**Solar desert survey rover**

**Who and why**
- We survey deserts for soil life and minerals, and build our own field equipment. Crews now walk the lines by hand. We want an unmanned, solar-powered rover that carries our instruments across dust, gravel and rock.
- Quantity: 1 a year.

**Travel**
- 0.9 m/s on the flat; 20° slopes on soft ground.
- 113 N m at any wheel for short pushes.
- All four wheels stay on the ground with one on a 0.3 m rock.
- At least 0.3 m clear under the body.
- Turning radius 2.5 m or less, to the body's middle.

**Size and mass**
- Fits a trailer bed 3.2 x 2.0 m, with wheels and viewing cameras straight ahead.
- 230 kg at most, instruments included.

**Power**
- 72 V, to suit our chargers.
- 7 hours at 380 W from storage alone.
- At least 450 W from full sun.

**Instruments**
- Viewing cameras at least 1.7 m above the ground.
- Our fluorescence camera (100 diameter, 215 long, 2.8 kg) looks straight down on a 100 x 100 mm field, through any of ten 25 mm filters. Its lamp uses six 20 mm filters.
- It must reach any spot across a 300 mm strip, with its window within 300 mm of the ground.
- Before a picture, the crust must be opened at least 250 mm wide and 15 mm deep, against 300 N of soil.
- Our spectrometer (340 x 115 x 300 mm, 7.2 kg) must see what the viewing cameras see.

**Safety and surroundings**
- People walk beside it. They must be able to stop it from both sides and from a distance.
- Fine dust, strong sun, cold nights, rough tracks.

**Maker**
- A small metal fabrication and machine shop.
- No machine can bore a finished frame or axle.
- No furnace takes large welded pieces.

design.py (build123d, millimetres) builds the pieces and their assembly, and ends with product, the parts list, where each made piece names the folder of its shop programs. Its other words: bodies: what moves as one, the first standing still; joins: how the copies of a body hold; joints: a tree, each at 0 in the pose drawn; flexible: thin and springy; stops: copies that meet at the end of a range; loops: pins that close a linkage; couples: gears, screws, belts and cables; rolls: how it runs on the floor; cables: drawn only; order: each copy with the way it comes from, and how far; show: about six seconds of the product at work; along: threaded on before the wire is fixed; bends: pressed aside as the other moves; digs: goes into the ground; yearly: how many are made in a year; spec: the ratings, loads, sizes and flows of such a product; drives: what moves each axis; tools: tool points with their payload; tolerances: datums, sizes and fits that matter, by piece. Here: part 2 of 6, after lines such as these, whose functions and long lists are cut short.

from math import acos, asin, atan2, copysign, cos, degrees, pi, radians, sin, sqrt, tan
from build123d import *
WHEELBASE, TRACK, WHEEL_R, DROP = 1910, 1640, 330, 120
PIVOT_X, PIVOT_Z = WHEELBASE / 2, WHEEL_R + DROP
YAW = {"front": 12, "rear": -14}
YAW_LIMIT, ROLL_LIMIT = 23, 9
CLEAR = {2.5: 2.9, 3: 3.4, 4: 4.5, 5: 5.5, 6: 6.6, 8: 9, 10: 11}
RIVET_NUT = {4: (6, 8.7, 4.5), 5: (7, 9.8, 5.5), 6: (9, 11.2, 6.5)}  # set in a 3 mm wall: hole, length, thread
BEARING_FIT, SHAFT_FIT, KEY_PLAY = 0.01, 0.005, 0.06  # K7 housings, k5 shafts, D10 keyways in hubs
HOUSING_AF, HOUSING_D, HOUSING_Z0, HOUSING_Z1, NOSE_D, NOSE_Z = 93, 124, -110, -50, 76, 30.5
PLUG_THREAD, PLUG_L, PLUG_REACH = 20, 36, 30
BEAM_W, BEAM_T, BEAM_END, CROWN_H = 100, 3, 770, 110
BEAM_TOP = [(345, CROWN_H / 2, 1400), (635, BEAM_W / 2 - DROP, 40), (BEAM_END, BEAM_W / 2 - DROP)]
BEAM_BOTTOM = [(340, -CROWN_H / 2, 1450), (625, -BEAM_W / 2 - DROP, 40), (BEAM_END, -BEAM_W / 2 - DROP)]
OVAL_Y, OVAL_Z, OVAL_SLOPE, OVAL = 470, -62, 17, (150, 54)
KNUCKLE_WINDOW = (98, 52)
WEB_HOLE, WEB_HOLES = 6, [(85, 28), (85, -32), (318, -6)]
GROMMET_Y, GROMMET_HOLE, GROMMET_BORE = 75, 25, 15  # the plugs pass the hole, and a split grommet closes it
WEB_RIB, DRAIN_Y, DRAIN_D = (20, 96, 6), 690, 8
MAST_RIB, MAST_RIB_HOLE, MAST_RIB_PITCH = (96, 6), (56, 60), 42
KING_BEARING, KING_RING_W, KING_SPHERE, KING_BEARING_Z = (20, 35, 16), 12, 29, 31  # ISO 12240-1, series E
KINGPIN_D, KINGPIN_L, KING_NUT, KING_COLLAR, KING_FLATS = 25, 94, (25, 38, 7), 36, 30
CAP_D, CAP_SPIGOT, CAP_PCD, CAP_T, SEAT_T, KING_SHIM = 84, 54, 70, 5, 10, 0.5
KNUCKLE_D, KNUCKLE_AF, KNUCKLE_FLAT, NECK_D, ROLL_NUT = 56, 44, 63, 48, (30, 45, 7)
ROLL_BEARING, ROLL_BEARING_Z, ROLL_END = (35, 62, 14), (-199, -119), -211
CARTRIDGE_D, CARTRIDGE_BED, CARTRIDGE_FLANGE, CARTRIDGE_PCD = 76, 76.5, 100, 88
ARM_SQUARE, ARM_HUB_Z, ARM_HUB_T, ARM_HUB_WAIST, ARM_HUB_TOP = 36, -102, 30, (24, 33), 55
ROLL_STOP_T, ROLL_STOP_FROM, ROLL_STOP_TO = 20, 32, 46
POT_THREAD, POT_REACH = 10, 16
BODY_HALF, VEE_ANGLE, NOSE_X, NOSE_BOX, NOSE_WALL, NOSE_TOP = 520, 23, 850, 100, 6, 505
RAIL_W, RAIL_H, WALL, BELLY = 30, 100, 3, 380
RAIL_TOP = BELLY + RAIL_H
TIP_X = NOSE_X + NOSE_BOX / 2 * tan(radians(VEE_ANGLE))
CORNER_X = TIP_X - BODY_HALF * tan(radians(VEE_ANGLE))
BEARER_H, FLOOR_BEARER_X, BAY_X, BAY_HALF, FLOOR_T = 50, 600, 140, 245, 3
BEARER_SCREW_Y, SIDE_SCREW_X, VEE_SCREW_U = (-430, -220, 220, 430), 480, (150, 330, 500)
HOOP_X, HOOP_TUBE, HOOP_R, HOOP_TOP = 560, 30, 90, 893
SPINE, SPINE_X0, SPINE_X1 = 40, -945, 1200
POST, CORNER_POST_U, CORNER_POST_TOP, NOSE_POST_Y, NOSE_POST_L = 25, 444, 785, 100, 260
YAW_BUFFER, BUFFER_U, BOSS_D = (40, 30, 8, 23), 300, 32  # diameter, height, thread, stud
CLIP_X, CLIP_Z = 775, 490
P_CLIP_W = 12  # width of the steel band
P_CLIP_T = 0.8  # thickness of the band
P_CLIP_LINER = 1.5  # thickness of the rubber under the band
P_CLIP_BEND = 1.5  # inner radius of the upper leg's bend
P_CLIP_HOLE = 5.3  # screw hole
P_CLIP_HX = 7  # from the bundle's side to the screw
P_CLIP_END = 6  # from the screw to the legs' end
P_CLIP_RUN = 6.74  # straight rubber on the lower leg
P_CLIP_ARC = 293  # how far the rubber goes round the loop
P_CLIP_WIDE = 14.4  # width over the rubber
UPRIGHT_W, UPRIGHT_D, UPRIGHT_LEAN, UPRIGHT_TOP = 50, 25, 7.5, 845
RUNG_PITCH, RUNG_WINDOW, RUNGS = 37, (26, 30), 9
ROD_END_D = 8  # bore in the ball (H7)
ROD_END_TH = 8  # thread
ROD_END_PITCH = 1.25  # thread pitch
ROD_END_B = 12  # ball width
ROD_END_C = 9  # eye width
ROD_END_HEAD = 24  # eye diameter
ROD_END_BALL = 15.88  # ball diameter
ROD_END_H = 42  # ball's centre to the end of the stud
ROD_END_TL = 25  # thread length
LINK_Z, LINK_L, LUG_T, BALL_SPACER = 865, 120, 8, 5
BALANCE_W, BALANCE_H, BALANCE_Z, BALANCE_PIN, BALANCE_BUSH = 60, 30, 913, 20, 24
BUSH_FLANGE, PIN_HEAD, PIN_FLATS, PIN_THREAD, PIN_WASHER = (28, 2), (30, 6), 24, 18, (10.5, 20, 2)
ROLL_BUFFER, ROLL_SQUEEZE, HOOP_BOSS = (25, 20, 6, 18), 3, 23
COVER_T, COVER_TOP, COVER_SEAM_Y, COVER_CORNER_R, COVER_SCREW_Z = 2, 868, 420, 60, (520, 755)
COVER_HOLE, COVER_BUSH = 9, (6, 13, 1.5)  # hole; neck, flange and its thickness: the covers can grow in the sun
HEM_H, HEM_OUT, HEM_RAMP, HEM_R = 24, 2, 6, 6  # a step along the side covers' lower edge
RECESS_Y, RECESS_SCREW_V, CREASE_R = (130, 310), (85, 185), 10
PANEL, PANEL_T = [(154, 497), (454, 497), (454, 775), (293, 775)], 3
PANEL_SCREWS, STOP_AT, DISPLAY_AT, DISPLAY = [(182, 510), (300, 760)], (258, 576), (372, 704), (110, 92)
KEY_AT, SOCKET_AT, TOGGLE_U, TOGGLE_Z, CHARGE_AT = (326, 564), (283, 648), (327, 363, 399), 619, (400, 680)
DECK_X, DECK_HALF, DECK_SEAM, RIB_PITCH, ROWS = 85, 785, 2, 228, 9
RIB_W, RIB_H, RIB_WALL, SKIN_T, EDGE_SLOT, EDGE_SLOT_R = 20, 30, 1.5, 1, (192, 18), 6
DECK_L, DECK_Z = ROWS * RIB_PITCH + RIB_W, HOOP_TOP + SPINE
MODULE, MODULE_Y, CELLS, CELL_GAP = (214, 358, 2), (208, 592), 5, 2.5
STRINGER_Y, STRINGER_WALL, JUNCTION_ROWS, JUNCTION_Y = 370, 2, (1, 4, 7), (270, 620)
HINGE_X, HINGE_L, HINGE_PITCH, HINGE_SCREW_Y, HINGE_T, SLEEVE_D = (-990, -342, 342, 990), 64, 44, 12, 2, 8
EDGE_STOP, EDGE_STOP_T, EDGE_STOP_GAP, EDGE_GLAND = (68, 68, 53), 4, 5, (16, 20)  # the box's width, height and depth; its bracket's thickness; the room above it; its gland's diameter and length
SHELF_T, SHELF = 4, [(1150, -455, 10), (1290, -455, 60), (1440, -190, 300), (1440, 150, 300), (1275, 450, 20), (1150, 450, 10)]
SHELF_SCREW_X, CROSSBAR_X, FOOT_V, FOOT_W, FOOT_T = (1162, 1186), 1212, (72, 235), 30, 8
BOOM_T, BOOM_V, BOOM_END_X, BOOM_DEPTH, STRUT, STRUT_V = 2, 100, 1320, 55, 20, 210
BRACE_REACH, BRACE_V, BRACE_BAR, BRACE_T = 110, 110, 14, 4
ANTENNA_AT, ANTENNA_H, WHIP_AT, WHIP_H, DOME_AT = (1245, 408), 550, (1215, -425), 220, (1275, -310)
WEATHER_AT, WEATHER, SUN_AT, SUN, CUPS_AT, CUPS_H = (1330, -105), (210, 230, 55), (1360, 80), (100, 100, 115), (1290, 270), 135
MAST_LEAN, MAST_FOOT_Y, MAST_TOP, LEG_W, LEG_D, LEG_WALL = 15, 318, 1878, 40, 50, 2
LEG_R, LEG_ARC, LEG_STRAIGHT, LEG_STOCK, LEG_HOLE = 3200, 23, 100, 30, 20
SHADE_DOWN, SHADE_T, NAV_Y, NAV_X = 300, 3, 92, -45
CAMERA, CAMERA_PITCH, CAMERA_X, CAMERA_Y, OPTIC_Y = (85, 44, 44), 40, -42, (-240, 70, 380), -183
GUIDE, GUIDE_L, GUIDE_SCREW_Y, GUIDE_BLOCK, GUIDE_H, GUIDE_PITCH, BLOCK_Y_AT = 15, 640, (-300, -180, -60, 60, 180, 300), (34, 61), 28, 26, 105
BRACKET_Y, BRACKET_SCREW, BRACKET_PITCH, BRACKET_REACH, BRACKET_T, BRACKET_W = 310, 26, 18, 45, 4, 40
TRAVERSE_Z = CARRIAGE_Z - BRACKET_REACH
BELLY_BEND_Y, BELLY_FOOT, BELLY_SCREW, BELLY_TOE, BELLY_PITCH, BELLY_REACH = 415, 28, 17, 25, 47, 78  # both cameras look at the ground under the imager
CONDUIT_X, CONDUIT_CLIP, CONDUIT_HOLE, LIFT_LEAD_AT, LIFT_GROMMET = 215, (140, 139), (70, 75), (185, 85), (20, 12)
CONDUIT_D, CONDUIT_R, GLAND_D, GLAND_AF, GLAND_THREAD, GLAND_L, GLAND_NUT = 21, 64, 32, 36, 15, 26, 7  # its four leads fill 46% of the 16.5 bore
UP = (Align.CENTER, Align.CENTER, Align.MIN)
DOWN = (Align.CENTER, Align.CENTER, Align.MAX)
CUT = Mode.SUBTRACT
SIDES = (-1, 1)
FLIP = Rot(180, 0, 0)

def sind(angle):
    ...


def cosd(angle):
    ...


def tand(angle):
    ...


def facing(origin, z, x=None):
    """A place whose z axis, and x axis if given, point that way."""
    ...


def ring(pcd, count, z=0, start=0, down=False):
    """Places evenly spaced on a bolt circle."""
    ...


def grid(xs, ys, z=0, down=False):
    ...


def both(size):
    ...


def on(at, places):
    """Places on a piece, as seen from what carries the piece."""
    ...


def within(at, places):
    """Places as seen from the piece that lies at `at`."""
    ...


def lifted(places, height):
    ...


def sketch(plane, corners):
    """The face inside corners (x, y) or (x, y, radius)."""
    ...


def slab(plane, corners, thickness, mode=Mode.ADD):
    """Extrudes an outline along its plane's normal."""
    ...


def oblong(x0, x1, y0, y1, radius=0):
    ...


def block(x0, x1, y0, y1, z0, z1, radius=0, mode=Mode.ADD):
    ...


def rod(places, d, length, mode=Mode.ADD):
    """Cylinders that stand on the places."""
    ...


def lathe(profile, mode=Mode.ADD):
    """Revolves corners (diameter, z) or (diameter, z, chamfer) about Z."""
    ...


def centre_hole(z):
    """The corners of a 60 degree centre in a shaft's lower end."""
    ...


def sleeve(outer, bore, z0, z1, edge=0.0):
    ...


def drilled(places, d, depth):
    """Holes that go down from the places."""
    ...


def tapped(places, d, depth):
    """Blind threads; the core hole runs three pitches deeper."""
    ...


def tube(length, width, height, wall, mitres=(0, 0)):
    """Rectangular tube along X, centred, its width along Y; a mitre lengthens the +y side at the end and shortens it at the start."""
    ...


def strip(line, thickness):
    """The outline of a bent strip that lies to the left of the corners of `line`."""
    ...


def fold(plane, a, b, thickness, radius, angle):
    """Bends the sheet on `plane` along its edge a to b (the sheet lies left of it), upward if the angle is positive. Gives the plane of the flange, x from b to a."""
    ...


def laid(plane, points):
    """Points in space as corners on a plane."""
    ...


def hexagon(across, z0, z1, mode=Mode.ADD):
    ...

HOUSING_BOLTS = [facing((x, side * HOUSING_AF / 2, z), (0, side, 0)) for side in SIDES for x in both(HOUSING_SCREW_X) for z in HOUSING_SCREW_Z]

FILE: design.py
def make_inner_plug():
    with BuildPart() as plug:
        lathe([(22, -8.5), (26, -8.5, 0.5), (26, -14, 0.5), (20, -14), (20, -20, 1), (0, -20), (0, -12), (22, -12)])
    return plug.part


def make_drive_plug():
    """Its outlet points along Y."""
    with BuildPart() as plug:
        lathe([(PLUG_THREAD, 3), (26, 3, 0.5), (26, 18, 0.5), (22, 18), (22, PLUG_L, 2), (0, PLUG_L), (0, 15), (PLUG_THREAD, 15)])
        rod([facing((0, 0, PLUG_L - 10), (0, 1, 0))], 14, PLUG_REACH)
    return plug.part


# ---- Axles
ENDS = {"front": Rot(0, 0, 180), "rear": Pos()}
AXLES = {end: at * Pos(PIVOT_X, 0, PIVOT_Z) * Rot(0, 0, YAW[end]) for end, at in ENDS.items()}
HUBS = [facing((0, side * TRACK / 2, -DROP), (0, side, 0), (-side, 0, 0)) for side in SIDES]
CAP_BOLTS = ring(CAP_PCD, 4, CROWN_H / 2 + CAP_T, 45)
CAPS = [Pos(), FLIP]
KING_RING_Z = KING_BEARING_Z + (KING_BEARING[2] - KING_RING_W) / 2
BEAM_BOLTS = [place * Pos(0, 0, (BEAM_W - HOUSING_AF) / 2) for hub in HUBS for place in on(hub, HOUSING_BOLTS)]


def whole(half):
    return [(-y, *rest) for y, *rest in half[::-1]] + half


def beam_top(y):
    """The place on the top flange's arch above y."""
    (corner, crown, radius), (kink, low, _), _ = BEAM_TOP
    start = corner - radius * tan(atan2(crown - low, kink - corner) / 2)
    slope = degrees(asin((abs(y) - start) / radius))
    return Pos(0, y, crown - radius * (1 - cosd(slope))) * Rot(-copysign(slope, y), 0, 0)


GROMMETS = [beam_top(y) for y in both(GROMMET_Y)]


def make_web(inner):
    with BuildPart() as web:
        slab(Plane.YZ, whole(BEAM_BOTTOM) + whole(BEAM_TOP)[::-1], BEAM_T)
        if inner:
            with BuildSketch(Plane.YZ):
                RectangleRounded(*KNUCKLE_WINDOW, 8)
                with Locations(*[Pos(side * OVAL_Y, OVAL_Z) * Rot(0, 0, -side * OVAL_SLOPE) for side in SIDES]):
                    SlotOverall(*OVAL)
            extrude(amount=BEAM_T, mode=CUT)
        else:
            rod([facing((0, y, z), (1, 0, 0)) for y, z in whole(WEB_HOLES)], WEB_HOLE, BEAM_T, CUT)
    return web.part


def make_flange(side, mast):
    width = BEAM_W - 2 * BEAM_T
    with BuildPart() as flange:
        slab(Plane.YZ.offset(-width / 2), strip(whole(BEAM_TOP)[::-1] if side > 0 else whole(BEAM_BOTTOM), BEAM_T), width)
        Hole(CAP_SPIGOT / 2 + 0.5)
        drilled(on(CAPS[side < 0], CAP_BOLTS), CLEAR[5], 10)
        drilled(BEAM_BOLTS, CLEAR[5], 4)
        if side > 0:
            drilled(lifted(GROMMETS, 1), GROMMET_HOLE, 2 * BEAM_T)
        else:
            rod(grid([0], both(DRAIN_Y), -BEAM_W / 2 - DROP), DRAIN_D, BEAM_T, CUT)
        if mast:  # cable ways into the legs
            drilled([beam_top(y) * Pos(0, 0, 1) for y in both(MAST_FOOT_Y)], 28, 6)
    return flange.part


def make_web_rib():
    """Backs the inner web where it meets the yaw buffer."""
    depth, length, thickness = WEB_RIB
    with BuildPart() as rib:
        slab(Plane.XY.offset(-thickness / 2), [(0, -length / 2), (6, -length / 2), (depth, -length / 4, 10), (depth, length / 4, 10), (6, length / 2), (0, length / 2)], thickness)
    return rib.part


def make_mast_rib():
    """Stands under a side wall of a mast leg and takes its bending into both webs; the outer ones back the yaw buffers too."""
    (depth, thickness), (width, height) = MAST_RIB, MAST_RIB_HOLE
    with BuildPart() as rib:
        block(*both(BEAM_W / 2 - BEAM_T), -depth, 0, *both(thickness / 2))
        block(*both(width / 2), -(depth + height) / 2, (height - depth) / 2, *both(thickness / 2), 15, CUT)
    return rib.part


def clip_screw(d):
    """Where the screw stands in a clip for a bundle of this diameter."""
    return Pos(d / 2 + P_CLIP_HX, 0, 0)


def clip_rise(d):
    return d / 2 + P_CLIP_LINER + P_CLIP_T


def make_p_clip_band(d):
    end = d / 2 + P_CLIP_HX + P_CLIP_END
    r, b = d / 2 + P_CLIP_LINER + P_CLIP_T / 2, P_CLIP_BEND + P_CLIP_T / 2  # to the middle of the band: the loop, the upper leg's bend
    zl, zu = r + P_CLIP_T / 2, 1.5 * P_CLIP_T + 0.2
    fall = asin((zl - zu - b) / (r + b))
    xb = (r + b) * cos(fall)
    deg = degrees(fall)
    with BuildPart() as band:
        with BuildLine(Plane.XZ) as path:
            Line((end, P_CLIP_T / 2), (0, P_CLIP_T / 2))
            CenterArc((0, zl), r, -90, -270 - deg)
            CenterArc((xb, zu + b), b, 180 - deg, 90 + deg)
            Line((xb, zu), (end, zu))
        with BuildSketch(Plane(origin=(end, 0, P_CLIP_T / 2), x_dir=(0, 1, 0), z_dir=(-1, 0, 0))):
            Rectangle(P_CLIP_W, P_CLIP_T)
        sweep(path=path.line)
        with Locations(clip_screw(d)):
            Cylinder(P_CLIP_HOLE / 2, 10, mode=Mode.SUBTRACT)
        fillet(band.edges().filter_by(Axis.Z).group_by(Axis.X)[-1], 0.4 * P_CLIP_W)  # the legs' rounded ends
    return band.part


def make_p_clip_liner(d):
    r = d / 2 + P_CLIP_LINER  # the band's inside
    zl = r + P_CLIP_T
    with BuildPart() as liner:
        with BuildSketch(Plane.YZ) as channel:  # a channel that grips the band's edges
            with Locations((0, (P_CLIP_T + P_CLIP_LINER - 0.8) / 2)):
                Rectangle(P_CLIP_WIDE, P_CLIP_T + P_CLIP_LINER + 0.8)
            with Locations((0, P_CLIP_T / 2)):
                Rectangle(P_CLIP_W + 0.1, P_CLIP_T + 0.1, mode=Mode.SUBTRACT)
            with Locations((0, -0.5)):
                Rectangle(P_CLIP_W - 4, 1.2, mode=Mode.SUBTRACT)
        extrude(amount=P_CLIP_RUN)
        revolve(channel.sketch, axis=Axis((0, 0, zl), (0, 1, 0)), revolution_arc=P_CLIP_ARC)
        split(bisect_by=Plane.XY)  # the screw presses the lips flat on the face below
    return liner.part


def make_kingpin_seat():
    """Bored before it is welded in; the spherical bearings take up what the two seats then lie out of line."""
    top = CROWN_H / 2 - BEAM_T
    with BuildPart() as seat:
        lathe([(CAP_SPIGOT, top - SEAT_T), (BEAM_W - 12, top - SEAT_T, 0.5), (BEAM_W - 12, top, 0.5), (CAP_SPIGOT, top)])
        drilled(CAP_BOLTS, 5, 20)
    return seat.part


def make_kingpin_cap():
    face, seat, spigot = CROWN_H / 2, KING_BEARING[1] - BEARING_FIT, CAP_SPIGOT - 0.1
    shoulder = KING_RING_Z + KING_RING_W + KING_SHIM
    with BuildPart() as cap:
        lathe([(seat, KING_RING_Z, 0.5), (spigot, KING_RING_Z, 1), (spigot, face), (CAP_D, face), (CAP_D, face + CAP_T, 1), (POT_THREAD, face + CAP_T),
               (POT_THREAD, face - 5), (KING_SPHERE, face - 5), (KING_SPHERE, shoulder), (seat, shoulder)])
        drilled(CAP_BOLTS, CLEAR[5], CAP_T)
    return cap.part


def make_king_ball():
    bore, _, width = KING_BEARING
    with BuildPart() as ball:
        Sphere(KING_SPHERE / 2)
        Box(KING_SPHERE, KING_SPHERE, width, mode=Mode.INTERSECT)
        Hole(bore / 2)
    return ball.part


def make_king_ring():
    with BuildPart() as race:
        sleeve(KING_BEARING[1], KING_BEARING[0], *both(KING_RING_W / 2), 0.3)
        Sphere(KING_SPHERE / 2 + 0.03, mode=CUT)
    return race.part


KING_SEATS, ROLL_SEAT = (KING_BEARING[0] - 0.02, KINGPIN_D - 0.02), ROLL_BEARING[0] + SHAFT_FIT
KING_THREAD_Z = KNUCKLE_AF / 2 - 1


def make_kingpin():
    """Slides into the knuckle, and a nut draws its collar tight; the body's weight rests on the collar, whose flats take a spanner."""
    end, (seat, fit), neck = KINGPIN_L / 2, KING_SEATS, KINGPIN_D - 2.3
    with BuildPart() as pin:
        lathe([(0, 14 - end), (10, 14 - end), (10, -end, 0.5), (seat, -end, 1), (seat, -KING_BEARING_Z), (KINGPIN_D, -KING_BEARING_Z), (KINGPIN_D, 2 - KING_BEARING_Z), (KING_COLLAR, 2 - KING_BEARING_Z),
               (KING_COLLAR, -KNUCKLE_AF / 2), (fit, -KNUCKLE_AF / 2), (fit, KING_THREAD_Z - 3), (neck, KING_THREAD_Z - 3), (neck, KING_THREAD_Z), (fit, KING_THREAD_Z),
               (fit, KING_BEARING_Z, 1), (seat, KING_BEARING_Z), (seat, end, 1), (0, end)])
        with Locations(*ring(KING_FLATS + 10, 4)):
            Box(10, KING_COLLAR, KINGPIN_L, mode=CUT)
    return pin.part


ROLL = facing((PIVOT_X, 0, PIVOT_Z), (1, 0, 0), (0, 1, 0))  # z along the roll axis, y up
ROLL_SQUARE, SQUARE_Z = ARM_SQUARE - 0.03, ARM_HUB_Z + ARM_HUB_T
NOSE_BACK = NOSE_X - NOSE_BOX - PIVOT_X
SENSOR_FACE = ROLL_END - POT_REACH
CARTRIDGE_BOLTS = ring(CARTRIDGE_PCD, 4, SENSOR_FACE, 45, down=True)


def make_roll_shaft():
    """Its square takes the axle's whole moment into the upright's hub when that lies on the roll stops."""
    head, seat, thread, shoulder = KNUCKLE_D / 2, ROLL_SEAT, ROLL_NUT[0], ROLL_BEARING_Z[0] + 1
    with BuildPart() as shaft:
        lathe([(0, ROLL_END + 12), (10, ROLL_END + 12), (10, ROLL_END, 0.5), (thread, ROLL_END, 1.2), (thread, shoulder - 3), (thread - 2.5, shoulder - 3), (thread - 2.5, shoulder), (seat, shoulder, 0.5),
               (seat, ARM_HUB_Z + 1), (NECK_D, ARM_HUB_Z + 1, 1), (NECK_D, -head), (KNUCKLE_D, -head + 4), (KNUCKLE_D, head, 2), (0, head)])
        with Locations(*[(0, side * (KNUCKLE_AF / 2 + 10), 0) for side in SIDES]):
            Box(KNUCKLE_D, 20, KNUCKLE_FLAT, mode=CUT)
        with Locations(*ring(ROLL_SQUARE + 20, 4, SQUARE_Z)):
            Box(20, NECK_D, ARM_HUB_T, align=DOWN, mode=CUT)
        drilled([facing((0, head, 0), (0, 1, 0))], KINGPIN_D, KNUCKLE_D)
    return shaft.part


def make_roll_cartridge():
    seat, width = ROLL_BEARING[1] - BEARING_FIT, ROLL_BEARING[2]
    back, front, inner, outer = NOSE_BACK - 8, NOSE_X - PIVOT_X, ROLL_BEARING_Z[0] + width, ROLL_BEARING_Z[1]
    with BuildPart() as cartridge:
        lathe([(seat, back, 1), (CARTRIDGE_FLANGE, back, 0.5), (CARTRIDGE_FLANGE, NOSE_BACK), (CARTRIDGE_D - 0.05, NOSE_BACK), (CARTRIDGE_D - 0.05, front, 1), (seat, front, 0.5),
               (seat, outer), (seat - 6, outer), (seat - 6, inner), (seat, inner)])
        drilled(CARTRIDGE_BOLTS, CLEAR[6], 30)
    return cartridge.part


def make_sensor_cap():
    face, seat = NOSE_BACK - 8, ROLL_BEARING[1] - 0.05
    with BuildPart() as cap:
        lathe([(POT_THREAD, SENSOR_FACE), (CARTRIDGE_FLANGE, SENSOR_FACE, 1), (CARTRIDGE_FLANGE, face, 0.5), (seat, face), (seat, face + 4, 0.5), (52, face + 4), (52, SENSOR_FACE + 10), (POT_THREAD, SENSOR_FACE + 10)])
        drilled(CARTRIDGE_BOLTS, CLEAR[6], 20)
    return cap.part


def make_roll_bearing_spacer():
    with BuildPart() as spacer:
        sleeve(ROLL_BEARING[0] + 8, ROLL_BEARING[0] + 0.2, 0, ROLL_BEARING_Z[1] - ROLL_BEARING_Z[0] - ROLL_BEARING[2], 0.4)
    return spacer.part


def make_roll_collar():
    with BuildPart() as collar:
        sleeve(ROLL_BEARING[0] + 8, ROLL_BEARING[0] + 0.4, 0, ARM_HUB_Z - ROLL_BEARING_Z[1] - ROLL_BEARING[2])
    return collar.part


def make_slotted_nut(thread, outer, height):
    with BuildPart() as nut:
        lathe([(thread, 0), (outer, 0, 0.5), (outer, height, 2), (thread, height)])
        with PolarLocations(outer / 2, 4):
            Box(4, 5, 2 * height, mode=CUT)
    return nut.part


def make_potentiometer_body():
    with BuildPart() as body:
        lathe([(0, 16), (22, 16, 1), (22, 0), (POT_THREAD, 0), (POT_THREAD, -8), (6.1, -8), (6.1, 4), (10, 4), (10, 8), (0, 8)])
    return body.part


def make_potentiometer_shaft():
    with BuildPart() as shaft:
        lathe([(0, 7.9), (9.8, 7.9), (9.8, 4.1), (6, 4.1), (6, -POT_REACH - 9, 0.5), (0, -POT_REACH - 9)])
    return shaft.part


def make_cap_plug():
    with BuildPart() as plug:
        lathe([(0, -8), (POT_THREAD, -8, 0.5), (POT_THREAD, 0), (14, 0), (14, 3, 0.5), (0, 3)])
        hexagon(5, -2, 3, CUT)
    return plug.part


# ---- Frame
VEES = {side: facing((TIP_X, 0, 0), (cosd(VEE_ANGLE), side * sind(VEE_ANGLE), 0), (-side * sind(VEE_ANGLE), cosd(VEE_ANGLE), 0)) for side in SIDES}  # x along a slanted face, y up
CORNER_MITRE = (90 - VEE_ANGLE) / 2
VEE_U0 = NOSE_BOX / 2 / cosd(VEE_ANGLE) + RAIL_W / 2 * tand(VEE_ANGLE)
VEE_U1 = BODY_HALF / cosd(VEE_ANGLE) - RAIL_W / 2 * tand(CORNER_MITRE)
VEE_RAILS = {side: VEES[side] * facing((side * (VEE_U0 + VEE_U1) / 2, BELLY + RAIL_H / 2, -RAIL_W / 2), (0, -side, 0), (side, 0, 0)) for side in SIDES}
BEARER_L = 2 * (BODY_HALF - RAIL_W)
HOOP_HALF = BODY_HALF - 2 - HOOP_TUBE / 2
CABLE_CLIPS = [facing((CLIP_X, side * NOSE_BOX / 2, CLIP_Z), (0, side, 0), (0, 0, -1)) for side in SIDES]
CLIP_LEGS = 2 * P_CLIP_T + 0.2
WEB_RIB_Y = round(BUFFER_U + (PIVOT_X - TIP_X) * sind(VEE_ANGLE)) + 10
YAW_BUFFERS = [VEES[side] * Pos(side * BUFFER_U, BELLY + RAIL_H / 2) for side in SIDES]
VEE_FLOOR_BOLTS = {side: [VEES[side] * facing((side * u, BELLY, -RAIL_W / 2), (0, -1, 0)) for u in VEE_SCREW_U] for side in SIDES}


def stud_hole(places, d):
    """Rivet nuts' holes are drilled in the welded frame, spotted through the floor, deck, rail or cover that they hold."""
    drilled(places, d, WALL + 1)


def make_side_rail():
    with BuildPart() as rail:
        tube(2 * CORNER_X - RAIL_W * tand(CORNER_MITRE), RAIL_W, RAIL_H, WALL, (-CORNER_MITRE, CORNER_MITRE))
        stud_hole(grid(both(SIDE_SCREW_X), [0], -RAIL_H / 2, down=True), RIVET_NUT[5][0])
    return rail.part


def make_vee_rail(side):
    """X runs from the nose to the corner; +y is outside."""
    with BuildPart() as rail:
        tube(VEE_U1 - VEE_U0, RAIL_W, RAIL_H, WALL, (-VEE_ANGLE, CORNER_MITRE))
        stud_hole(within(VEE_RAILS[side], VEE_FLOOR_BOLTS[side]), RIVET_NUT[5][0])
        drilled(within(VEE_RAILS[side], [YAW_BUFFERS[side > 0]]), BOSS_D, RAIL_W)
    return rail.part


def make_buffer_boss():
    """Shares the yaw buffer's load between both walls of the rail; welded in its chamfers and dressed flush."""
    with BuildPart() as boss:
        lathe([(8, -RAIL_W), (BOSS_D - 0.1, -RAIL_W, 1.5), (BOSS_D - 0.1, 0, 1.5), (8, 0)])
    return boss.part


def make_nose_box():
    """Stands on its end: X is up, Y the roll axis. It is bored wide before welding, and the cartridge is bedded in it with epoxy, to a gauge."""
    with BuildPart() as box:
        tube(NOSE_TOP - BELLY, NOSE_BOX, NOSE_BOX, NOSE_WALL)
        drilled(within(NOSE, [ROLL]), CARTRIDGE_BED, PIVOT_X)
        drilled(within(NOSE, on(ROLL, CARTRIDGE_BOLTS)), 6, 35)
        drilled(within(NOSE, CABLE_CLIPS), 5, NOSE_WALL)
    return box.part


NOSE = facing((NOSE_X - NOSE_BOX / 2, 0, (NOSE_TOP + BELLY) / 2), (0, 1, 0), (0, 0, 1))


def make_bearer(bay):
    with BuildPart() as bearer:
        tube(BEARER_L, RAIL_W, BEARER_H, WALL)
        stud_hole(grid(BEARER_SCREW_Y, [0], -BEARER_H / 2, down=True), RIVET_NUT[5][0])
        if bay:
            stud_hole(grid(GUIDE_SCREW_Y, [0], BEARER_H / 2), RIVET_NUT[4][0])
            spots = both(BRACKET_Y + BRACKET_SCREW) + both(BELLY_BEND_Y + BELLY_SCREW)  # drilled alike: the front one takes the traverse drive, the rear one the cameras
            stud_hole([facing((x, -RAIL_W / 2, TRAVERSE_Z - BELLY - BEARER_H / 2 + z), (0, -1, 0)) for x in spots for z in both(BRACKET_PITCH / 2)], RIVET_NUT[4][0])
    return bearer.part


HOOP_COVER_BOLTS = [facing((0, side * BODY_HALF, z), (0, side, 0)) for side in SIDES for z in COVER_SCREW_Z]
HOOP_DECK_BOLTS = grid([0], both(STRINGER_Y), HOOP_TOP - HOOP_TUBE, down=True)
LINK_X = PIVOT_X + ARM_HUB_Z + ARM_HUB_T / 2 - (UPRIGHT_TOP - PIVOT_Z - ARM_HUB_TOP) * tand(UPRIGHT_LEAN) - LUG_T / 2 - BALL_SPACER - ROD_END_B / 2
BALANCE_HALF = LINK_X - ROD_END_B / 2 - BALL_SPACER - LUG_T


def balance_swing(roll):
    """How far the balance beam turns when the rear axle rolls."""
    top, swing = Vector(LINK_X, -(LINK_Z - PIVOT_Z) * sind(roll), PIVOT_Z + (LINK_Z - PIVOT_Z) * cosd(roll)), 0
    for _ in range(5):
        swing = degrees(asin((top.Y + sqrt(LINK_L ** 2 - (LINK_X * (1 - cosd(swing))) ** 2 - (LINK_Z - top.Z) ** 2) - LINK_L) / LINK_X))
    return swing


SWING = -balance_swing(ROLL_LIMIT)
ROLL_BUFFER_X = round((LINK_L - SPINE / 2 - ROLL_BUFFER[1] + ROLL_SQUEEZE - BALANCE_W / 2 / cosd(SWING)) / tand(SWING) - ROLL_BUFFER[0] / 2 + 2)
ROLL_BUFFERS = [facing((x, SPINE / 2, BALANCE_Z), (0, 1, 0)) for x in both(ROLL_BUFFER_X)]


def make_hoop(middle):
    with BuildPart() as hoop:
        for inset, mode in ((0, Mode.ADD), (WALL, CUT)):
            size = HOOP_TUBE - 2 * inset
            y, z, radius = HOOP_HALF + size / 2, HOOP_TOP - inset, HOOP_R + size / 2
            slab(Plane.YZ.offset(-size / 2), strip([(y, RAIL_TOP), (y, z, radius), (-y, z, radius), (-y, RAIL_TOP)], size), size, mode)
        drilled(HOOP_COVER_BOLTS, RIVET_NUT[4][0], WALL + 3)
        drilled(HOOP_DECK_BOLTS, CLEAR[4], HOOP_TUBE)
        stud_hole(HOOP_DECK_BOLTS, 8)
        if middle:
            drilled([Pos(0, LINK_L, HOOP_TOP)], HOOP_BOSS, HOOP_TUBE)
    return hoop.part


def make_hoop_boss():
    """Keeps the balance pin's nut from crushing the hoop; welded in its chamfers and dressed flush."""
    with BuildPart() as boss:
        lathe([(10.1, -HOOP_TUBE), (HOOP_BOSS - 0.1, -HOOP_TUBE, 1.2), (HOOP_BOSS - 0.1, 0, 1.2), (10.1, 0)])
    return boss.part


SPINE_AT = Pos((SPINE_X0 + SPINE_X1) / 2, 0, HOOP_TOP + SPINE / 2)
SPINE_CLIP = Pos(BAY_X + CONDUIT_X, 0, HOOP_TOP) * FLIP
SPINE_NUTS = {4: grid([DECK_X + x + dx for x in HINGE_X for dx in both(HINGE_PITCH / 2)], both(HINGE_SCREW_Y), HOOP_TOP + SPINE), 5: [SPINE_CLIP * clip_screw(CONDUIT_D)],
              6: grid(SHELF_SCREW_X, [0], HOOP_TOP, down=True) + ROLL_BUFFERS}


def make_spine():
    with BuildPart() as spine:
        tube(SPINE_X1 - SPINE_X0, SPINE, SPINE, WALL)
        for d, places in SPINE_NUTS.items():
            stud_hole(within(SPINE_AT, places), RIVET_NUT[d][0])
    return spine.part


def make_corner_post():
    with BuildPart() as post:
        tube(CORNER_POST_TOP - RAIL_TOP, POST, POST, WALL)
        stud_hole(grid([z - (CORNER_POST_TOP + RAIL_TOP) / 2 for z in COVER_SCREW_Z], [0], POST / 2), RIVET_NUT[4][0])
    return post.part


def make_nose_post():
    """Leans with the recess of the end cover; +y is outside."""
    with BuildPart() as post:
        tube(NOSE_POST_L, POST, POST, WALL, (-RECESS_LEAN, 0))
        stud_hole([facing((v - NOSE_POST_V, POST / 2, 0), (0, 1, 0)) for v in RECESS_SCREW_V], RIVET_NUT[5][0])
    return post.part


def make_buffer(d, height, thread, stud):
    with BuildPart() as buffer:
        lathe([(0, -stud), (thread, -stud, 0.6), (thread, 0), (d, 0), (d, height, 2), (0, height)])
    return buffer.part


# ---- Averaging linkage
UPRIGHT_FOOT = Vector(PIVOT_X + ARM_HUB_Z + ARM_HUB_T / 2, 0, PIVOT_Z + ARM_HUB_TOP)
UPRIGHT_L = (UPRIGHT_TOP - UPRIGHT_FOOT.Z) / cosd(UPRIGHT_LEAN)
UPRIGHT = Pos(UPRIGHT_FOOT) * Rot(0, -UPRIGHT_LEAN, 0) * facing((0, 0, UPRIGHT_L / 2), (0, 1, 0), (0, 0, 1))
RUNG_X = [RUNG_PITCH * (k - (RUNGS - 1) / 2) for k in range(RUNGS)]
HUB_FLANK = [ARM_HUB_WAIST, (ARM_HUB_TOP, UPRIGHT_W / 2)]
ROLL_STOPS = [ROLL * Pos(0, 0, NOSE_X - PIVOT_X) * Rot(0, 0, 90 * side) for side in SIDES]


def make_upright():
    with BuildPart() as upright:
        tube(UPRIGHT_L, UPRIGHT_D, UPRIGHT_W, 2.5, (-UPRIGHT_LEAN, -UPRIGHT_LEAN))
        with BuildSketch(Plane.XZ):
            with Locations(*[(x, 0) for x in RUNG_X]):
                RectangleRounded(*RUNG_WINDOW, 6)
        extrude(amount=UPRIGHT_D, both=True, mode=CUT)
    return upright.part


def make_upright_hub():
    """X is up. At either end of the roll two opposite flanks lie on the roll stops."""
    half = [(-ARM_HUB_TOP, UPRIGHT_W / 2), (-ARM_HUB_WAIST[0], ARM_HUB_WAIST[1]), *HUB_FLANK]
    with BuildPart() as hub:
        slab(Plane.XY, half + [(x, -y) for x, y in half[::-1]], ARM_HUB_T)
        block(*both(ARM_SQUARE / 2), *both(ARM_SQUARE / 2), 0, ARM_HUB_T, mode=CUT)
    return hub.part


def make_roll_stop():
    """Welded on the nose beside the hub, X up, so that the linkage never carries the rover's weight"""
    a, b = (Vector(corner).rotate(Axis.Z, ROLL_LIMIT) + (0, 0.05) for corner in HUB_FLANK)
    flank = [(x, a.Y + (x - a.X) * (b.Y - a.Y) / (b.X - a.X)) for x in (ROLL_STOP_TO, ROLL_STOP_FROM)]
    half = [(ROLL_STOP_TO, NOSE_BOX / 2), *flank, (ARM_HUB_WAIST[0], CARTRIDGE_D / 2 + 1, 10)]
    with BuildPart() as stop:
        slab(Plane.XY, half + [(-x, *rest) for x, *rest in half[::-1]], ROLL_STOP_T)
    return stop.part


def make_lug(half, reach):
    with BuildPart() as lug:
        slab(Plane.XY, [(-15, -half, 18), (reach, -half), (reach, half), (-15, half, 18)], LUG_T)
        Hole(4)
    return lug.part


def make_balance_beam():
    with BuildPart() as beam:
        tube(2 * BALANCE_HALF, BALANCE_W, BALANCE_H, WALL)
        Hole(BOSS_D / 2)
    return beam.part


BUSH_SEAT, BUSH_FACE = BALANCE_BUSH - 0.04, BALANCE_Z - HOOP_TOP - BUSH_FLANGE[1]


def make_balance_boss():
    with BuildPart() as boss:
        lathe([(BUSH_SEAT, -BUSH_FACE), (BOSS_D - 0.1, -BUSH_FACE, 0.5), (BOSS_D - 0.1, BUSH_FACE, 0.5), (BUSH_SEAT, BUSH_FACE)])
    return boss.part


def make_balance_bush():
    with BuildPart() as bush:
        lathe([(BALANCE_PIN, -14), (BALANCE_BUSH, -14, 0.4), (BALANCE_BUSH, 0), (BUSH_FLANGE[0], 0), BUSH_FLANGE, (BALANCE_PIN, BUSH_FLANGE[1])])
    return bush.part

def make_balance_pin():
    """A spanner holds its flats while the nut draws its shoulder down on the hoop's boss, with 30 N m."""
    top, end, (head, height) = 2 * (BALANCE_Z - HOOP_TOP) + 0.4, 2 - HOOP_TUBE - PIN_THREAD, PIN_HEAD
    with BuildPart() as pin:
        lathe([*centre_hole(end), (10, end, 1.2), (10, 2 - HOOP_TUBE), (7.7, 2 - HOOP_TUBE), (7.7, 5 - HOOP_TUBE), (10, 5 - HOOP_TUBE), (10, 0), (BALANCE_PIN - 0.05, 0, 0.3), (BALANCE_PIN - 0.05, top),
               (head, top), (head, top + height, 1), (0, top + height)])
        with Locations(*ring(PIN_FLATS + 10, 4, top)):
            Box(10, head, height, align=UP, mode=CUT)
    return pin.part


def make_rod_end_body():
    with BuildPart() as body:
        with Locations(Location((0, 0, 0), (90, 0, 0))):
            Cylinder(ROD_END_HEAD / 2, ROD_END_C)
        fillet(body.edges().filter_by(GeomType.CIRCLE), ROD_END_C * 0.15)
        with BuildSketch(Plane.XZ):  # half of the neck and stud, turned about z
            with BuildLine():
                Polyline((0, -ROD_END_BALL / 4 - ROD_END_HEAD / 4), (ROD_END_TH * 0.58, -ROD_END_BALL / 4 - ROD_END_HEAD / 4), (ROD_END_TH * 0.56, -ROD_END_HEAD / 2 - ROD_END_PITCH), (ROD_END_TH / 2, ROD_END_TL - ROD_END_H), (ROD_END_TH / 2, ROD_END_PITCH - ROD_END_H), (ROD_END_TH / 2 - ROD_END_PITCH * 0.7, -ROD_END_H), (0, -ROD_END_H), close=True)
            make_face()
        revolve(axis=Axis.Z)
        with Locations(Location((0, ROD_END_C / 2, 0), (90, 0, 0)), Location((0, -ROD_END_C / 2, 0), (90, 0, 0))):
            Cylinder(ROD_END_BALL * 0.35 + ROD_END_HEAD * 0.15, ROD_END_C * 0.1, mode=Mode.SUBTRACT)  # the race lies a little below the eye's faces
        Sphere(ROD_END_BALL / 2 + 0.03, mode=Mode.SUBTRACT)
    return body.part


def make_rod_end_ball():
    with BuildPart() as ball:
        Sphere(ROD_END_BALL / 2)
        Box(ROD_END_BALL, ROD_END_B, ROD_END_BALL, mode=Mode.INTERSECT)
        with Locations(Location((0, 0, 0), (90, 0, 0))):
            Cylinder(ROD_END_D / 2, ROD_END_B, mode=Mode.SUBTRACT)
    return ball.part


def make_link_sleeve():
    half = LINK_L / 2 - 28
    with BuildPart() as link:
        lathe([(0, -half), (16, -half, 1), (16, half, 1), (0, half)])
        tapped([Pos(0, 0, half), FLIP * Pos(0, 0, half)], 8, 18)
    return link.part


# ---- Covers


def vee_point(y, z):
    return Vector(TIP_X - abs(y) * tand(VEE_ANGLE), y, z)


CREASE = [vee_point(RECESS_Y[0], RAIL_TOP), vee_point(RECESS_Y[1], COVER_TOP)]
RECESS_LEAN = degrees(atan2(CREASE[0].X - CREASE[1].X, COVER_TOP - RAIL_TOP))
RECESS = facing((CREASE[0].X, 0, RAIL_TOP), (cosd(RECESS_LEAN), 0, sind(RECESS_LEAN)), (0, 1, 0))
NOSE_POST_V = (COVER_T + POST / 2) * tand(RECESS_LEAN) + NOSE_POST_L / 2
RECESS_BOLTS = on(RECESS, grid(both(NOSE_POST_Y), RECESS_SCREW_V))
WING_BOLTS = [place for side in SIDES for place in on(VEES[side], grid([side * CORNER_POST_U], COVER_SCREW_Z))]
SHOULDER_Z, SHOULDER_R = HOOP_TOP - HOOP_TUBE / 2 - HOOP_R, HOOP_R + HOOP_TUBE / 2 + COVER_T
SIDE_BOLTS = [Pos(x, 0, 0) * place for x in (-HOOP_X, 0, HOOP_X) for place in HOOP_COVER_BOLTS[2:]]


def hull(section):
    """Carries a section (depth from the outside, z) along the right side and round both its corners."""
    turn, centre = 90 - VEE_ANGLE, Vector(CORNER_X - COVER_CORNER_R * tand(CORNER_MITRE), BODY_HALF - COVER_CORNER_R)
    outline = [(COVER_CORNER_R - depth, *rest) for depth, *rest in section]
    start = Pos(centre) * facing((0, 0, 0), (1, 0, 0), (0, 1, 0))
    extrude(sketch(Plane(start), outline), amount=centre.X, dir=(-1, 0, 0))
    revolve(sketch(Plane(start), outline), Axis(centre, (0, 0, -1)), turn)
    end = Plane(Pos(centre) * Rot(0, 0, -turn) * facing((0, 0, 0), (1, 0, 0), (0, 1, 0)))
    extrude(sketch(end, outline), amount=130, dir=end.z_dir)
    mirror(about=Plane.YZ)


def shoulder(bottom, angle=56):
    """The outside of the side cover's section."""
    knee = SHOULDER_Z + SHOULDER_R * tand(angle / 2)
    reach = SHOULDER_R * tand(angle / 2) + 2
    hem = [(0, RAIL_TOP + HEM_H + HEM_RAMP, HEM_R), (-HEM_OUT, RAIL_TOP + HEM_H, HEM_R), (-HEM_OUT, bottom)]
    return [(reach * sind(angle), knee + reach * cosd(angle)), (0, knee, SHOULDER_R), *hem]


def side_cover_core(bottom):
    """The room inside the side cover, from which its forming tool is cut."""
    inside = strip(shoulder(bottom), COVER_T)[len(shoulder(bottom)):]
    hull([*inside, (COVER_CORNER_R - 0.5, inside[-1][1] + 2), (COVER_CORNER_R - 0.5, bottom)])
    y = BODY_HALF - COVER_CORNER_R + 2
    half = [(CORNER_X - (COVER_CORNER_R - 2) * tand(CORNER_MITRE) + drop * tand(VEE_ANGLE), y - drop) for drop in (100, 0)]
    slab(Plane.XY.offset(bottom), half + [(-x, y) for x, y in half[::-1]], inside[-1][1] + 1 - bottom)


def make_side_cover():
    with BuildPart() as cover:
        hull(strip(shoulder(RAIL_TOP), COVER_T))
        block(*both(TIP_X), COVER_SEAM_Y, BODY_HALF + HEM_OUT + 1, RAIL_TOP + 1, COVER_TOP, mode=Mode.INTERSECT)
        drilled(SIDE_BOLTS, COVER_HOLE, COVER_T + 1)
    return cover.part


def make_end_cover(rear):
    """A recess for the upright between two wings."""
    middle = Plane(RECESS * Pos(0, 0, -COVER_T))
    angle = middle.z_dir.get_angle(Plane(VEES[1]).z_dir)
    low, high = (Vector(*p) for p in laid(middle, CREASE))
    along = (high - low).normalized()
    inward = Vector(-along.Y, along.X) * (CREASE_R + COVER_T) * tand(angle / 2)
    a, b = low + inward + along * 4, high + inward - along * 4
    notch = 76
    with BuildPart() as cover:
        slab(middle, [(-a.X, a.Y), (-notch, a.Y), (-notch, 70, 15), (notch, 70, 15), (notch, a.Y), (a.X, a.Y), (b.X, b.Y), (-b.X, b.Y)], COVER_T)
        for side in SIDES:
            edge = [(side * a.X, a.Y), (side * b.X, b.Y)][::side]
            wing = fold(middle, *edge, COVER_T, CREASE_R, -angle)
            outer = laid(wing, [vee_point(side * y, z) for y, z in ((COVER_SEAM_Y - 0.5, RAIL_TOP + 2), (COVER_SEAM_Y - 0.5, SHOULDER_Z + 30), (COVER_SEAM_Y - 45, COVER_TOP - 4))])
            slab(wing, [(0, 0), ((b - a).length, 0), *outer[::side]], COVER_T)
        drilled(WING_BOLTS, CLEAR[4] if rear else COVER_HOLE, COVER_T + 1)
        if rear:
            for side in SIDES:
                slab(Plane(VEES[side] * Pos(0, 0, -5)), [(side * u, z, 6) for u, z in ((215, 535), (430, 535), (430, 754), (312, 754))], 6, CUT)
                drilled(on(VEES[side], [Pos(side * u, z) for u, z in PANEL_SCREWS]), CLEAR[4], COVER_T + 1)
                slab(Plane(RECESS * Pos(0, 0, -5)), oblong(side * NOSE_POST_Y - FOOT_W / 2 - 4, side * NOSE_POST_Y + FOOT_W / 2 + 4, FOOT_V[0] - 4, FOOT_V[1] + 2, 2), 6, CUT)
        else:
            drilled(RECESS_BOLTS, CLEAR[5], COVER_T + 1)
    return cover.part


def make_cover_bush():
    """The screw clamps the bush, not the plastic."""
    neck, flange, thickness = COVER_BUSH
    with BuildPart() as bush:
        lathe([(4.2, -COVER_T), (neck, -COVER_T), (neck, 0), (flange, 0), (flange, thickness, 0.5), (4.2, thickness)])
    return bush.part


def make_panel(side):
    def spots(*places):
        return [Pos(side * u, z, PANEL_T) for u, z in places]

    with BuildPart() as panel:
        slab(Plane.XY, [(side * u, z, 3) for u, z in PANEL], PANEL_T)
        drilled(spots(*PANEL_SCREWS, *[(CORNER_POST_U, z) for z in COVER_SCREW_Z]), CLEAR[4], PANEL_T)
        drilled(spots(STOP_AT, SOCKET_AT if side > 0 else CHARGE_AT), 22.3, PANEL_T)
        if side > 0:
            drilled(spots(KEY_AT), 22.3, PANEL_T)
            drilled(spots(*[(u, TOGGLE_Z) for u in TOGGLE_U]), 12.3, PANEL_T)
            block(*[DISPLAY_AT[0] + x for x in both(DISPLAY[0] / 2 - 4.7)], *[DISPLAY_AT[1] + y for y in both(DISPLAY[1] / 2 - 4.7)], 0, PANEL_T, mode=CUT)
    return panel.part


def barrel(d, depth):
    """The threaded neck of a panel fitting."""
    rod([Pos(0, 0, -depth)], d, depth)


def make_stop_button():
    with BuildPart() as button:
        lathe([(0, 0), (30, 0), (30, 12), (24, 12), (24, 20), (56, 22), (56, 30, 3), (36, 36), (0, 37)])
        barrel(22, 14)
        block(-7, 7, -7, 7, -45, -14)
    return button.part


def make_key_switch():
    with BuildPart() as switch:
        lathe([(0, 0), (30, 0), (30, 10, 2), (18, 10), (18, 14), (0, 14)])
        block(-1.5, 1.5, -36, 10, 14, 36)
        barrel(22, 14)
        block(-7, 7, -7, 7, -45, -14)
    return switch.part


def make_panel_socket(tail):
    with BuildPart() as socket:
        block(-15, 15, -15, 15, 0, 3, 4)
        lathe([(0, 3), (26, 3), (26, 20, 2), (0, 20)])
        barrel(22, 14)
        rod([Pos(0, 0, -26)], tail, 12)
    return socket.part


def make_toggle_switch():
    with BuildPart() as switch:
        hexagon(15, 0, 3)
        rod([Rot(-12, 0, 0) * Pos(0, 0, 1)], 5, 22)
        barrel(12, 10)
        block(-4, 4, -4, 4, -26, -10)
    return switch.part


def make_display():
    w, h = DISPLAY[0] / 2, DISPLAY[1] / 2
    with BuildPart() as display:
        block(-w, w, -h, h, 0, 4, 3)
        block(6 - w, w - 6, 6 - h, h - 6, 3, 4, mode=CUT)
        block(5 - w, w - 5, 5 - h, h - 5, -24, 0)
        for side in SIDES:
            slab(Plane.XZ.offset(-8), [(side * (w - 5), -PANEL_T), (side * (w - 4.1), -PANEL_T), (side * (w - 5), -12)], 16)
    return display.part


# ---- Solar deck; x from its middle, z from its underside
RIB_X = [RIB_PITCH * (k - ROWS / 2) for k in range(ROWS + 1)]
ROW_X = [x + RIB_PITCH / 2 for x in RIB_X[:-1]]
RIB_L = DECK_HALF - DECK_SEAM - 2 * RIB_W
STRINGER_NUTS = grid([x - DECK_X for x in (-HOOP_X, 0, HOOP_X)], [0], -SPINE / 2, down=True)
HINGE_BOLTS = grid([x + dx for x in HINGE_X for dx in both(HINGE_PITCH / 2)], [HINGE_SCREW_Y], RIB_H + SKIN_T)


def make_deck_rail():
    with BuildPart() as rail:
        tube(DECK_L, RIB_W, RIB_H, RIB_WALL)
        drilled(on(Pos(0, -HINGE_SCREW_Y, 0), HINGE_BOLTS), SLEEVE_D + 0.1, 2 * RIB_H)
    return rail.part


def make_deck_rib():
    with BuildPart() as rib:
        tube(RIB_L, RIB_W, RIB_H, RIB_WALL)
    return rib.part


def make_deck_edge():
    """A tube like the ribs, slotted in its outer wall; its inner wall shares a load on a corner among them"""
    with BuildPart() as edge:
        tube(DECK_L, RIB_W, RIB_H, RIB_WALL)
        with BuildSketch(Plane.XZ.offset(-RIB_W / 2)):
            with Locations(*[(x, 0) for x in ROW_X]):
                RectangleRounded(*EDGE_SLOT, EDGE_SLOT_R)
        extrude(amount=RIB_WALL, mode=CUT)
    return edge.part


def make_deck_stringer():
    """Runs under every rib, and carries the deck's corners out from the hoops."""
    with BuildPart() as stringer:
        tube(DECK_L, SPINE, SPINE, STRINGER_WALL)
        stud_hole(STRINGER_NUTS, RIVET_NUT[4][0])
    return stringer.part


def make_deck_skin():
    with BuildPart() as skin:
        block(*both(DECK_L / 2), DECK_SEAM, DECK_HALF, RIB_H, RIB_H + SKIN_T, 2)
        drilled(HINGE_BOLTS, CLEAR[4], SKIN_T)
        drilled(grid(ROW_X, MODULE_Y, RIB_H + SKIN_T), 12, SKIN_T)  # for the modules' leads
    return skin.part


def make_solar_module():
    length, width, thickness = MODULE
    with BuildPart() as module:
        Box(length, width, thickness - 0.8, align=UP)
        with GridLocations((length + CELL_GAP) / CELLS, (width + CELL_GAP) / CELLS, CELLS, CELLS):
            Box((length + CELL_GAP) / CELLS - CELL_GAP, (width + CELL_GAP) / CELLS - CELL_GAP, thickness, align=UP)
    return module.part


def make_junction_box():
    with BuildPart() as box:
        block(-45, 45, -25, 25, -24, 0, 5)
    return box.part


def make_deck_hinge():
    with BuildPart() as hinge:  # both halves of the deck are screwed down, so the leaves never turn and are one solid
        block(*both(HINGE_L / 2), -22, 22, 0, HINGE_T, 3)
        rod([facing((x, 0, 5), (1, 0, 0)) for x in (-HINGE_L / 2, -10.4, 11.2)], 9, 20.8)
        drilled(grid(both(HINGE_PITCH / 2), both(HINGE_SCREW_Y), HINGE_T), CLEAR[4], HINGE_T)
    return hinge.part


# Edge stops; x along the deck's edge, y up, z outward from the box's back
EDGE_STOP_DROP = EDGE_STOP[1] / 2 + EDGE_STOP_GAP + EDGE_STOP_T
EDGE_STOP_HOLES = grid(both(24), both(24), down=True)[::3]


def make_stop_bracket():
    """Its foot is welded under a rib and the deck's edge; the box hangs below, flush with the edge."""
    (width, height, depth), t = EDGE_STOP, EDGE_STOP_T
    with BuildPart() as bracket:
        slab(Plane.YZ.offset(-width / 2), strip([(-height / 2, -t), (EDGE_STOP_DROP, -t, 2 * t), (EDGE_STOP_DROP, depth - 3)], t), width)
        drilled(lifted(EDGE_STOP_HOLES, t), CLEAR[4], t)
        rod([Pos(0, 0, -t)], EDGE_GLAND[0] + 4, t, CUT)
    return bracket.part


def make_edge_stop():
    width, height, depth = EDGE_STOP
    with BuildPart() as box:
        block(*both(width / 2), *both(height / 2), 0, depth, 4)
        rod([Pos(0, 0, -EDGE_GLAND[1])], *EDGE_GLAND)
        drilled(EDGE_STOP_HOLES, 4, 8)
    return box.part


def make_edge_stop_head():
    face = EDGE_STOP[2]
    with BuildPart() as head:
        lathe([(0, face), (28, face), (28, face + 14), (40, face + 18), (40, face + 28, 3), (0, face + 33)])
    return head.part


# ---- Tail
SHELF_Z = HOOP_TOP - SHELF_T
FOOT_FACE = Plane(RECESS * Pos(0, 0, FOOT_T - COVER_T))
STRUT_FOOT, STRUT_HEAD = FOOT_FACE.from_local_coords((0, STRUT_V)), Vector(CROSSBAR_X - POST / 2, 0, SHELF_Z - POST / 2)
STRUT_SLOPE = degrees(atan2(STRUT_HEAD.Z - STRUT_FOOT.Z, STRUT_HEAD.X - STRUT_FOOT.X))
BOOM_FOOT, BOOM_HEAD = FOOT_FACE.from_local_coords((0, BOOM_V)), Vector(BOOM_END_X, 0, SHELF_Z)
BOOM = facing(BOOM_FOOT, Vector(0, -1, 0).cross(BOOM_HEAD - BOOM_FOOT), BOOM_HEAD - BOOM_FOOT) * Pos(0, 0, -BOOM_T)
BASE_HOLES = grid(both(30), both(30), down=True)
TAIL_UNITS = {"GPS antenna": DOME_AT, "Weather station": WEATHER_AT, "Sun camera": SUN_AT}
TAIL_STEMS = {"Radio antenna": ANTENNA_AT, "Whip antenna": WHIP_AT, "Anemometer": CUPS_AT}


def make_tail_shelf():
    with BuildPart() as shelf:
        slab(Plane.XY, SHELF, SHELF_T)
        drilled(grid(SHELF_SCREW_X, [0], down=True), CLEAR[6], SHELF_T)
        drilled([Pos(*at) * hole for at in TAIL_UNITS.values() for hole in BASE_HOLES[::3]], CLEAR[4], SHELF_T)
        drilled([Pos(*at) * FLIP for at in (*TAIL_STEMS.values(), *TAIL_UNITS.values())], 12.3, SHELF_T)
    return shelf.part


def make_tail_crossbar():
    with BuildPart() as bar:
        tube(2 * NOSE_POST_Y + STRUT + 6, POST, POST, 2)
    return bar.part


def make_tail_strut():
    with BuildPart() as strut:
        tube((STRUT_HEAD - STRUT_FOOT).length, STRUT, STRUT, 2, (STRUT_SLOPE - RECESS_LEAN, STRUT_SLOPE))
    return strut.part


def make_tail_foot():
    with BuildPart() as foot:
        block(*both(FOOT_W / 2), *FOOT_V, 0, FOOT_T)
        drilled(grid([0], RECESS_SCREW_V, FOOT_T), CLEAR[5], FOOT_T)
    return foot.part


def make_tail_brace():
    """An open gusset beside the foot, relieved for the boom; it lies over the cover's recess."""
    top, bar = FOOT_V[1], BRACE_BAR
    slope = (BRACE_REACH - bar) / (top - bar - BRACE_V)
    with BuildPart() as brace:
        slab(Plane.XY, [(3, BRACE_V), (bar, BRACE_V, 4), (BRACE_REACH, top - bar, 4), (BRACE_REACH, top, 4), (0, top), (0, STRUT_V - 20), (3, STRUT_V - 26)], BRACE_T)
        slab(Plane.XY, [(bar, BRACE_V + 1.6 * bar, 4), (bar + slope * (top - 2.6 * bar - BRACE_V), top - bar, 4), (bar, top - bar, 4)], BRACE_T, CUT)
    return brace.part


def make_tail_boom():
    """A channel from the feet up to the shelf, notched for the upright."""
    length, half = (BOOM_HEAD - BOOM_FOOT).length, NOSE_POST_Y + FOOT_W / 2 - BOOM_T
    rise = degrees(asin((BOOM_HEAD.Z - BOOM_FOOT.Z) / length))
    start, end = 2, length - BOOM_T / tand(rise)
    with BuildPart() as boom:
        slab(Plane.XY, [(start, -half), (end, -half), (end, half), (start, half), (start, 60), (115, 70, 15), (115, -70, 15), (start, -60)], BOOM_T)
        first, last = ((x - BOOM_FOOT.X) / cosd(rise) for x in SHELF_SCREW_X)
        block(first - 10, last + 10, -7, 7, 0, BOOM_T, 6, CUT)  # lets a key reach the shelf's screws
        for side in SIDES:
            wall = fold(Plane.XY, *[(end, side * half), (start, side * half)][::side], BOOM_T, BOOM_T, 90)
            foot = BOOM_DEPTH * tand(rise - RECESS_LEAN)
            corners = [(start, BOOM_T), (end, BOOM_T), (end - (BOOM_DEPTH - BOOM_T) / tand(rise), BOOM_DEPTH), (foot - 6, BOOM_DEPTH), (-5, BOOM_T + 4)]
            slab(wall, laid(wall, [(x, 0, z + BOOM_T) for x, z in corners]), BOOM_T)
    return boom.part


def base_holes():
    drilled(BASE_HOLES[::3], 4, 10)


def make_gps_antenna():
    with BuildPart() as dome:
        revolve(sketch(Plane.XZ, [(0, 0), (60, 0), (84, 22), (84, 28), (74, 32), (66, 84, 52), (0, 90)]), Axis.Z)
        base_holes()
    return dome.part


def make_weather_station():
    length, width, height = WEATHER
    with BuildPart() as box:
        block(*both(length / 2), *both(width / 2), 0, height, 6)
        base_holes()
    return box.part


def make_weather_shield():
    length, width, height = WEATHER
    with BuildPart() as shield:
        block(*both(length / 2 + 1), *both(width / 2 + 1), height, height + 3, 6)
    return shield.part


def make_sun_camera():
    length, width, height = SUN
    with BuildPart() as camera:
        block(*both(length / 2), *both(width / 2), 0, height, 3)
        lathe([(0, height), (60, height), (60, height + 5), (36, height + 12), (0, height + 14)])
        base_holes()
    return camera.part


def make_sun_camera_plug():
    with BuildPart() as plug:
        rod([facing((-SUN[0] / 4, SUN[1] / 2, SUN[2] - 22), (0, 1, 0))], 26, 28)
        chamfer(plug.edges().sort_by(Axis.Y)[-1], 3)
    return plug.part


def make_radio_antenna():
    with BuildPart() as antenna:
        lathe([(0, 0), (32, 0), (32, 75), (19, 90), (17, ANTENNA_H, 3), (0, ANTENNA_H)])
        barrel(12, 16)
    return antenna.part


def make_whip_antenna():
    with BuildPart() as antenna:
        lathe([(0, 0), (18, 0), (18, 8), (9, 14), (9, 100), (5, 108), (4, WHIP_H), (0, WHIP_H)])
        barrel(12, 16)
    return antenna.part


def make_anemometer():
    with BuildPart() as stem:
        lathe([(0, 0), (20, 0), (20, 6), (13, 8), (13, 45), (44, 95), (44, CUPS_H - 15), (6, CUPS_H - 15), (6, CUPS_H), (9, CUPS_H), (9, CUPS_H + 3), (0, CUPS_H + 3)])
        barrel(12, 16)
    return stem.part


def make_wind_cups():
    arms = ring(150, 3, CUPS_H, 50)
    with BuildPart() as cups:
        lathe([(6.1, CUPS_H - 14.9), (44, CUPS_H - 14.9), (44, CUPS_H + 6), (10, CUPS_H + 16), (0, CUPS_H + 30), (0, CUPS_H + 3.1), (9.2, CUPS_H + 3.1), (9.2, CUPS_H - 0.1), (6.1, CUPS_H - 0.1)])
        rod([arm * facing((-55, 2, 0), (1, 0, 0)) for arm in arms], 4, 33)
        with Locations(*[arm * Rot(-90, 0, 0) for arm in arms]):
            Cone(26, 4, 30, align=UP)
            Cone(24.5, 3, 28, align=UP, mode=CUT)
    return cups.part


# ---- Mast; it stands in the front axle's axes
MAST = beam_top(MAST_FOOT_Y).position.Z
MAST_L = (MAST_TOP - PIVOT_Z - MAST) / cosd(MAST_LEAN)
LEGS = Pos(0, 0, MAST) * Rot(0, MAST_LEAN, 0) * Pos(0, 0, MAST_L)  # origin at the top, z along the lean
HEAD = Pos(LEGS.position)
LEG_END = (MAST_L - LEG_STRAIGHT - LEG_R * sind(LEG_ARC)) / cosd(LEG_ARC) + LEG_STOCK  # the lower straight, before its mitre
CAMERA_HOLES = grid(both(CAMERA_PITCH / 2), [0], CAMERA[2] / 2)
NAV_CAMERAS = [Pos(NAV_X, side * NAV_Y, -SHADE_DOWN - CAMERA[2] / 2) * Rot(90 * side, 0, 0) for side in SIDES]
NAV_BOLTS = grid([NAV_X + x for x in both(CAMERA_PITCH / 2)], both(NAV_Y), SHADE_T - SHADE_DOWN)


def leg_ends(side):
    """The faces of the two mitres, looking out of the leg."""
    return within(LEGS, [HEAD, beam_top(side * MAST_FOOT_Y) * FLIP])


def leg_holes(side):
    return [facing((-LEG_D / 2, side * y, -down), (-1, 0, 0)) for y, down in ((LEG_W / 2, 60), (LEG_W / 2 + 3, SHADE_DOWN - 50))]


def make_mast_leg(side):
    with BuildPart() as leg:
        for inset, mode in ((0, Mode.ADD), (LEG_WALL, CUT)):
            width, depth, tangent = LEG_W - 2 * inset, LEG_D - 2 * inset, LEG_R * tand(LEG_ARC / 2)
            y = (LEG_W + side * width) / 2
            knee = -LEG_STRAIGHT - tangent + (y - LEG_W / 2) * tand(LEG_ARC / 2)
            run = tangent + LEG_END
            line = [(side * y, LEG_STOCK), (side * y, knee, LEG_R - y + LEG_W / 2), (side * (y + run * sind(LEG_ARC)), knee - run * cosd(LEG_ARC))]
            slab(Plane.YZ.offset(-depth / 2), strip(line[::-1], width), depth, mode)
        for end in leg_ends(side):
            split(bisect_by=Plane(end), keep=Keep.BOTTOM)
        drilled(leg_holes(side), LEG_HOLE, LEG_WALL + 2)
    return leg.part


def make_sun_shade():
    """Carries the navigation cameras; a strip across the legs joins its halves."""
    legs = LEG_W + (SHADE_DOWN - LEG_STRAIGHT) ** 2 / 2 / LEG_R + 0.4
    half = [(LEG_D / 2 + 18, 0), (LEG_D / 2 + 18, legs + 8, 6), (125, 128, 2), (-135, 122, 8), (-135, legs + 14, 8), (-LEG_D / 2, legs), (LEG_D / 2, legs)]
    with BuildPart() as shade:
        slab(Plane.XY.offset(-SHADE_DOWN), half[1:] + [(x, -y, *r) for x, y, *r in half[:0:-1]], SHADE_T)
        drilled(NAV_BOLTS, CLEAR[3], SHADE_T)
    return shade.part
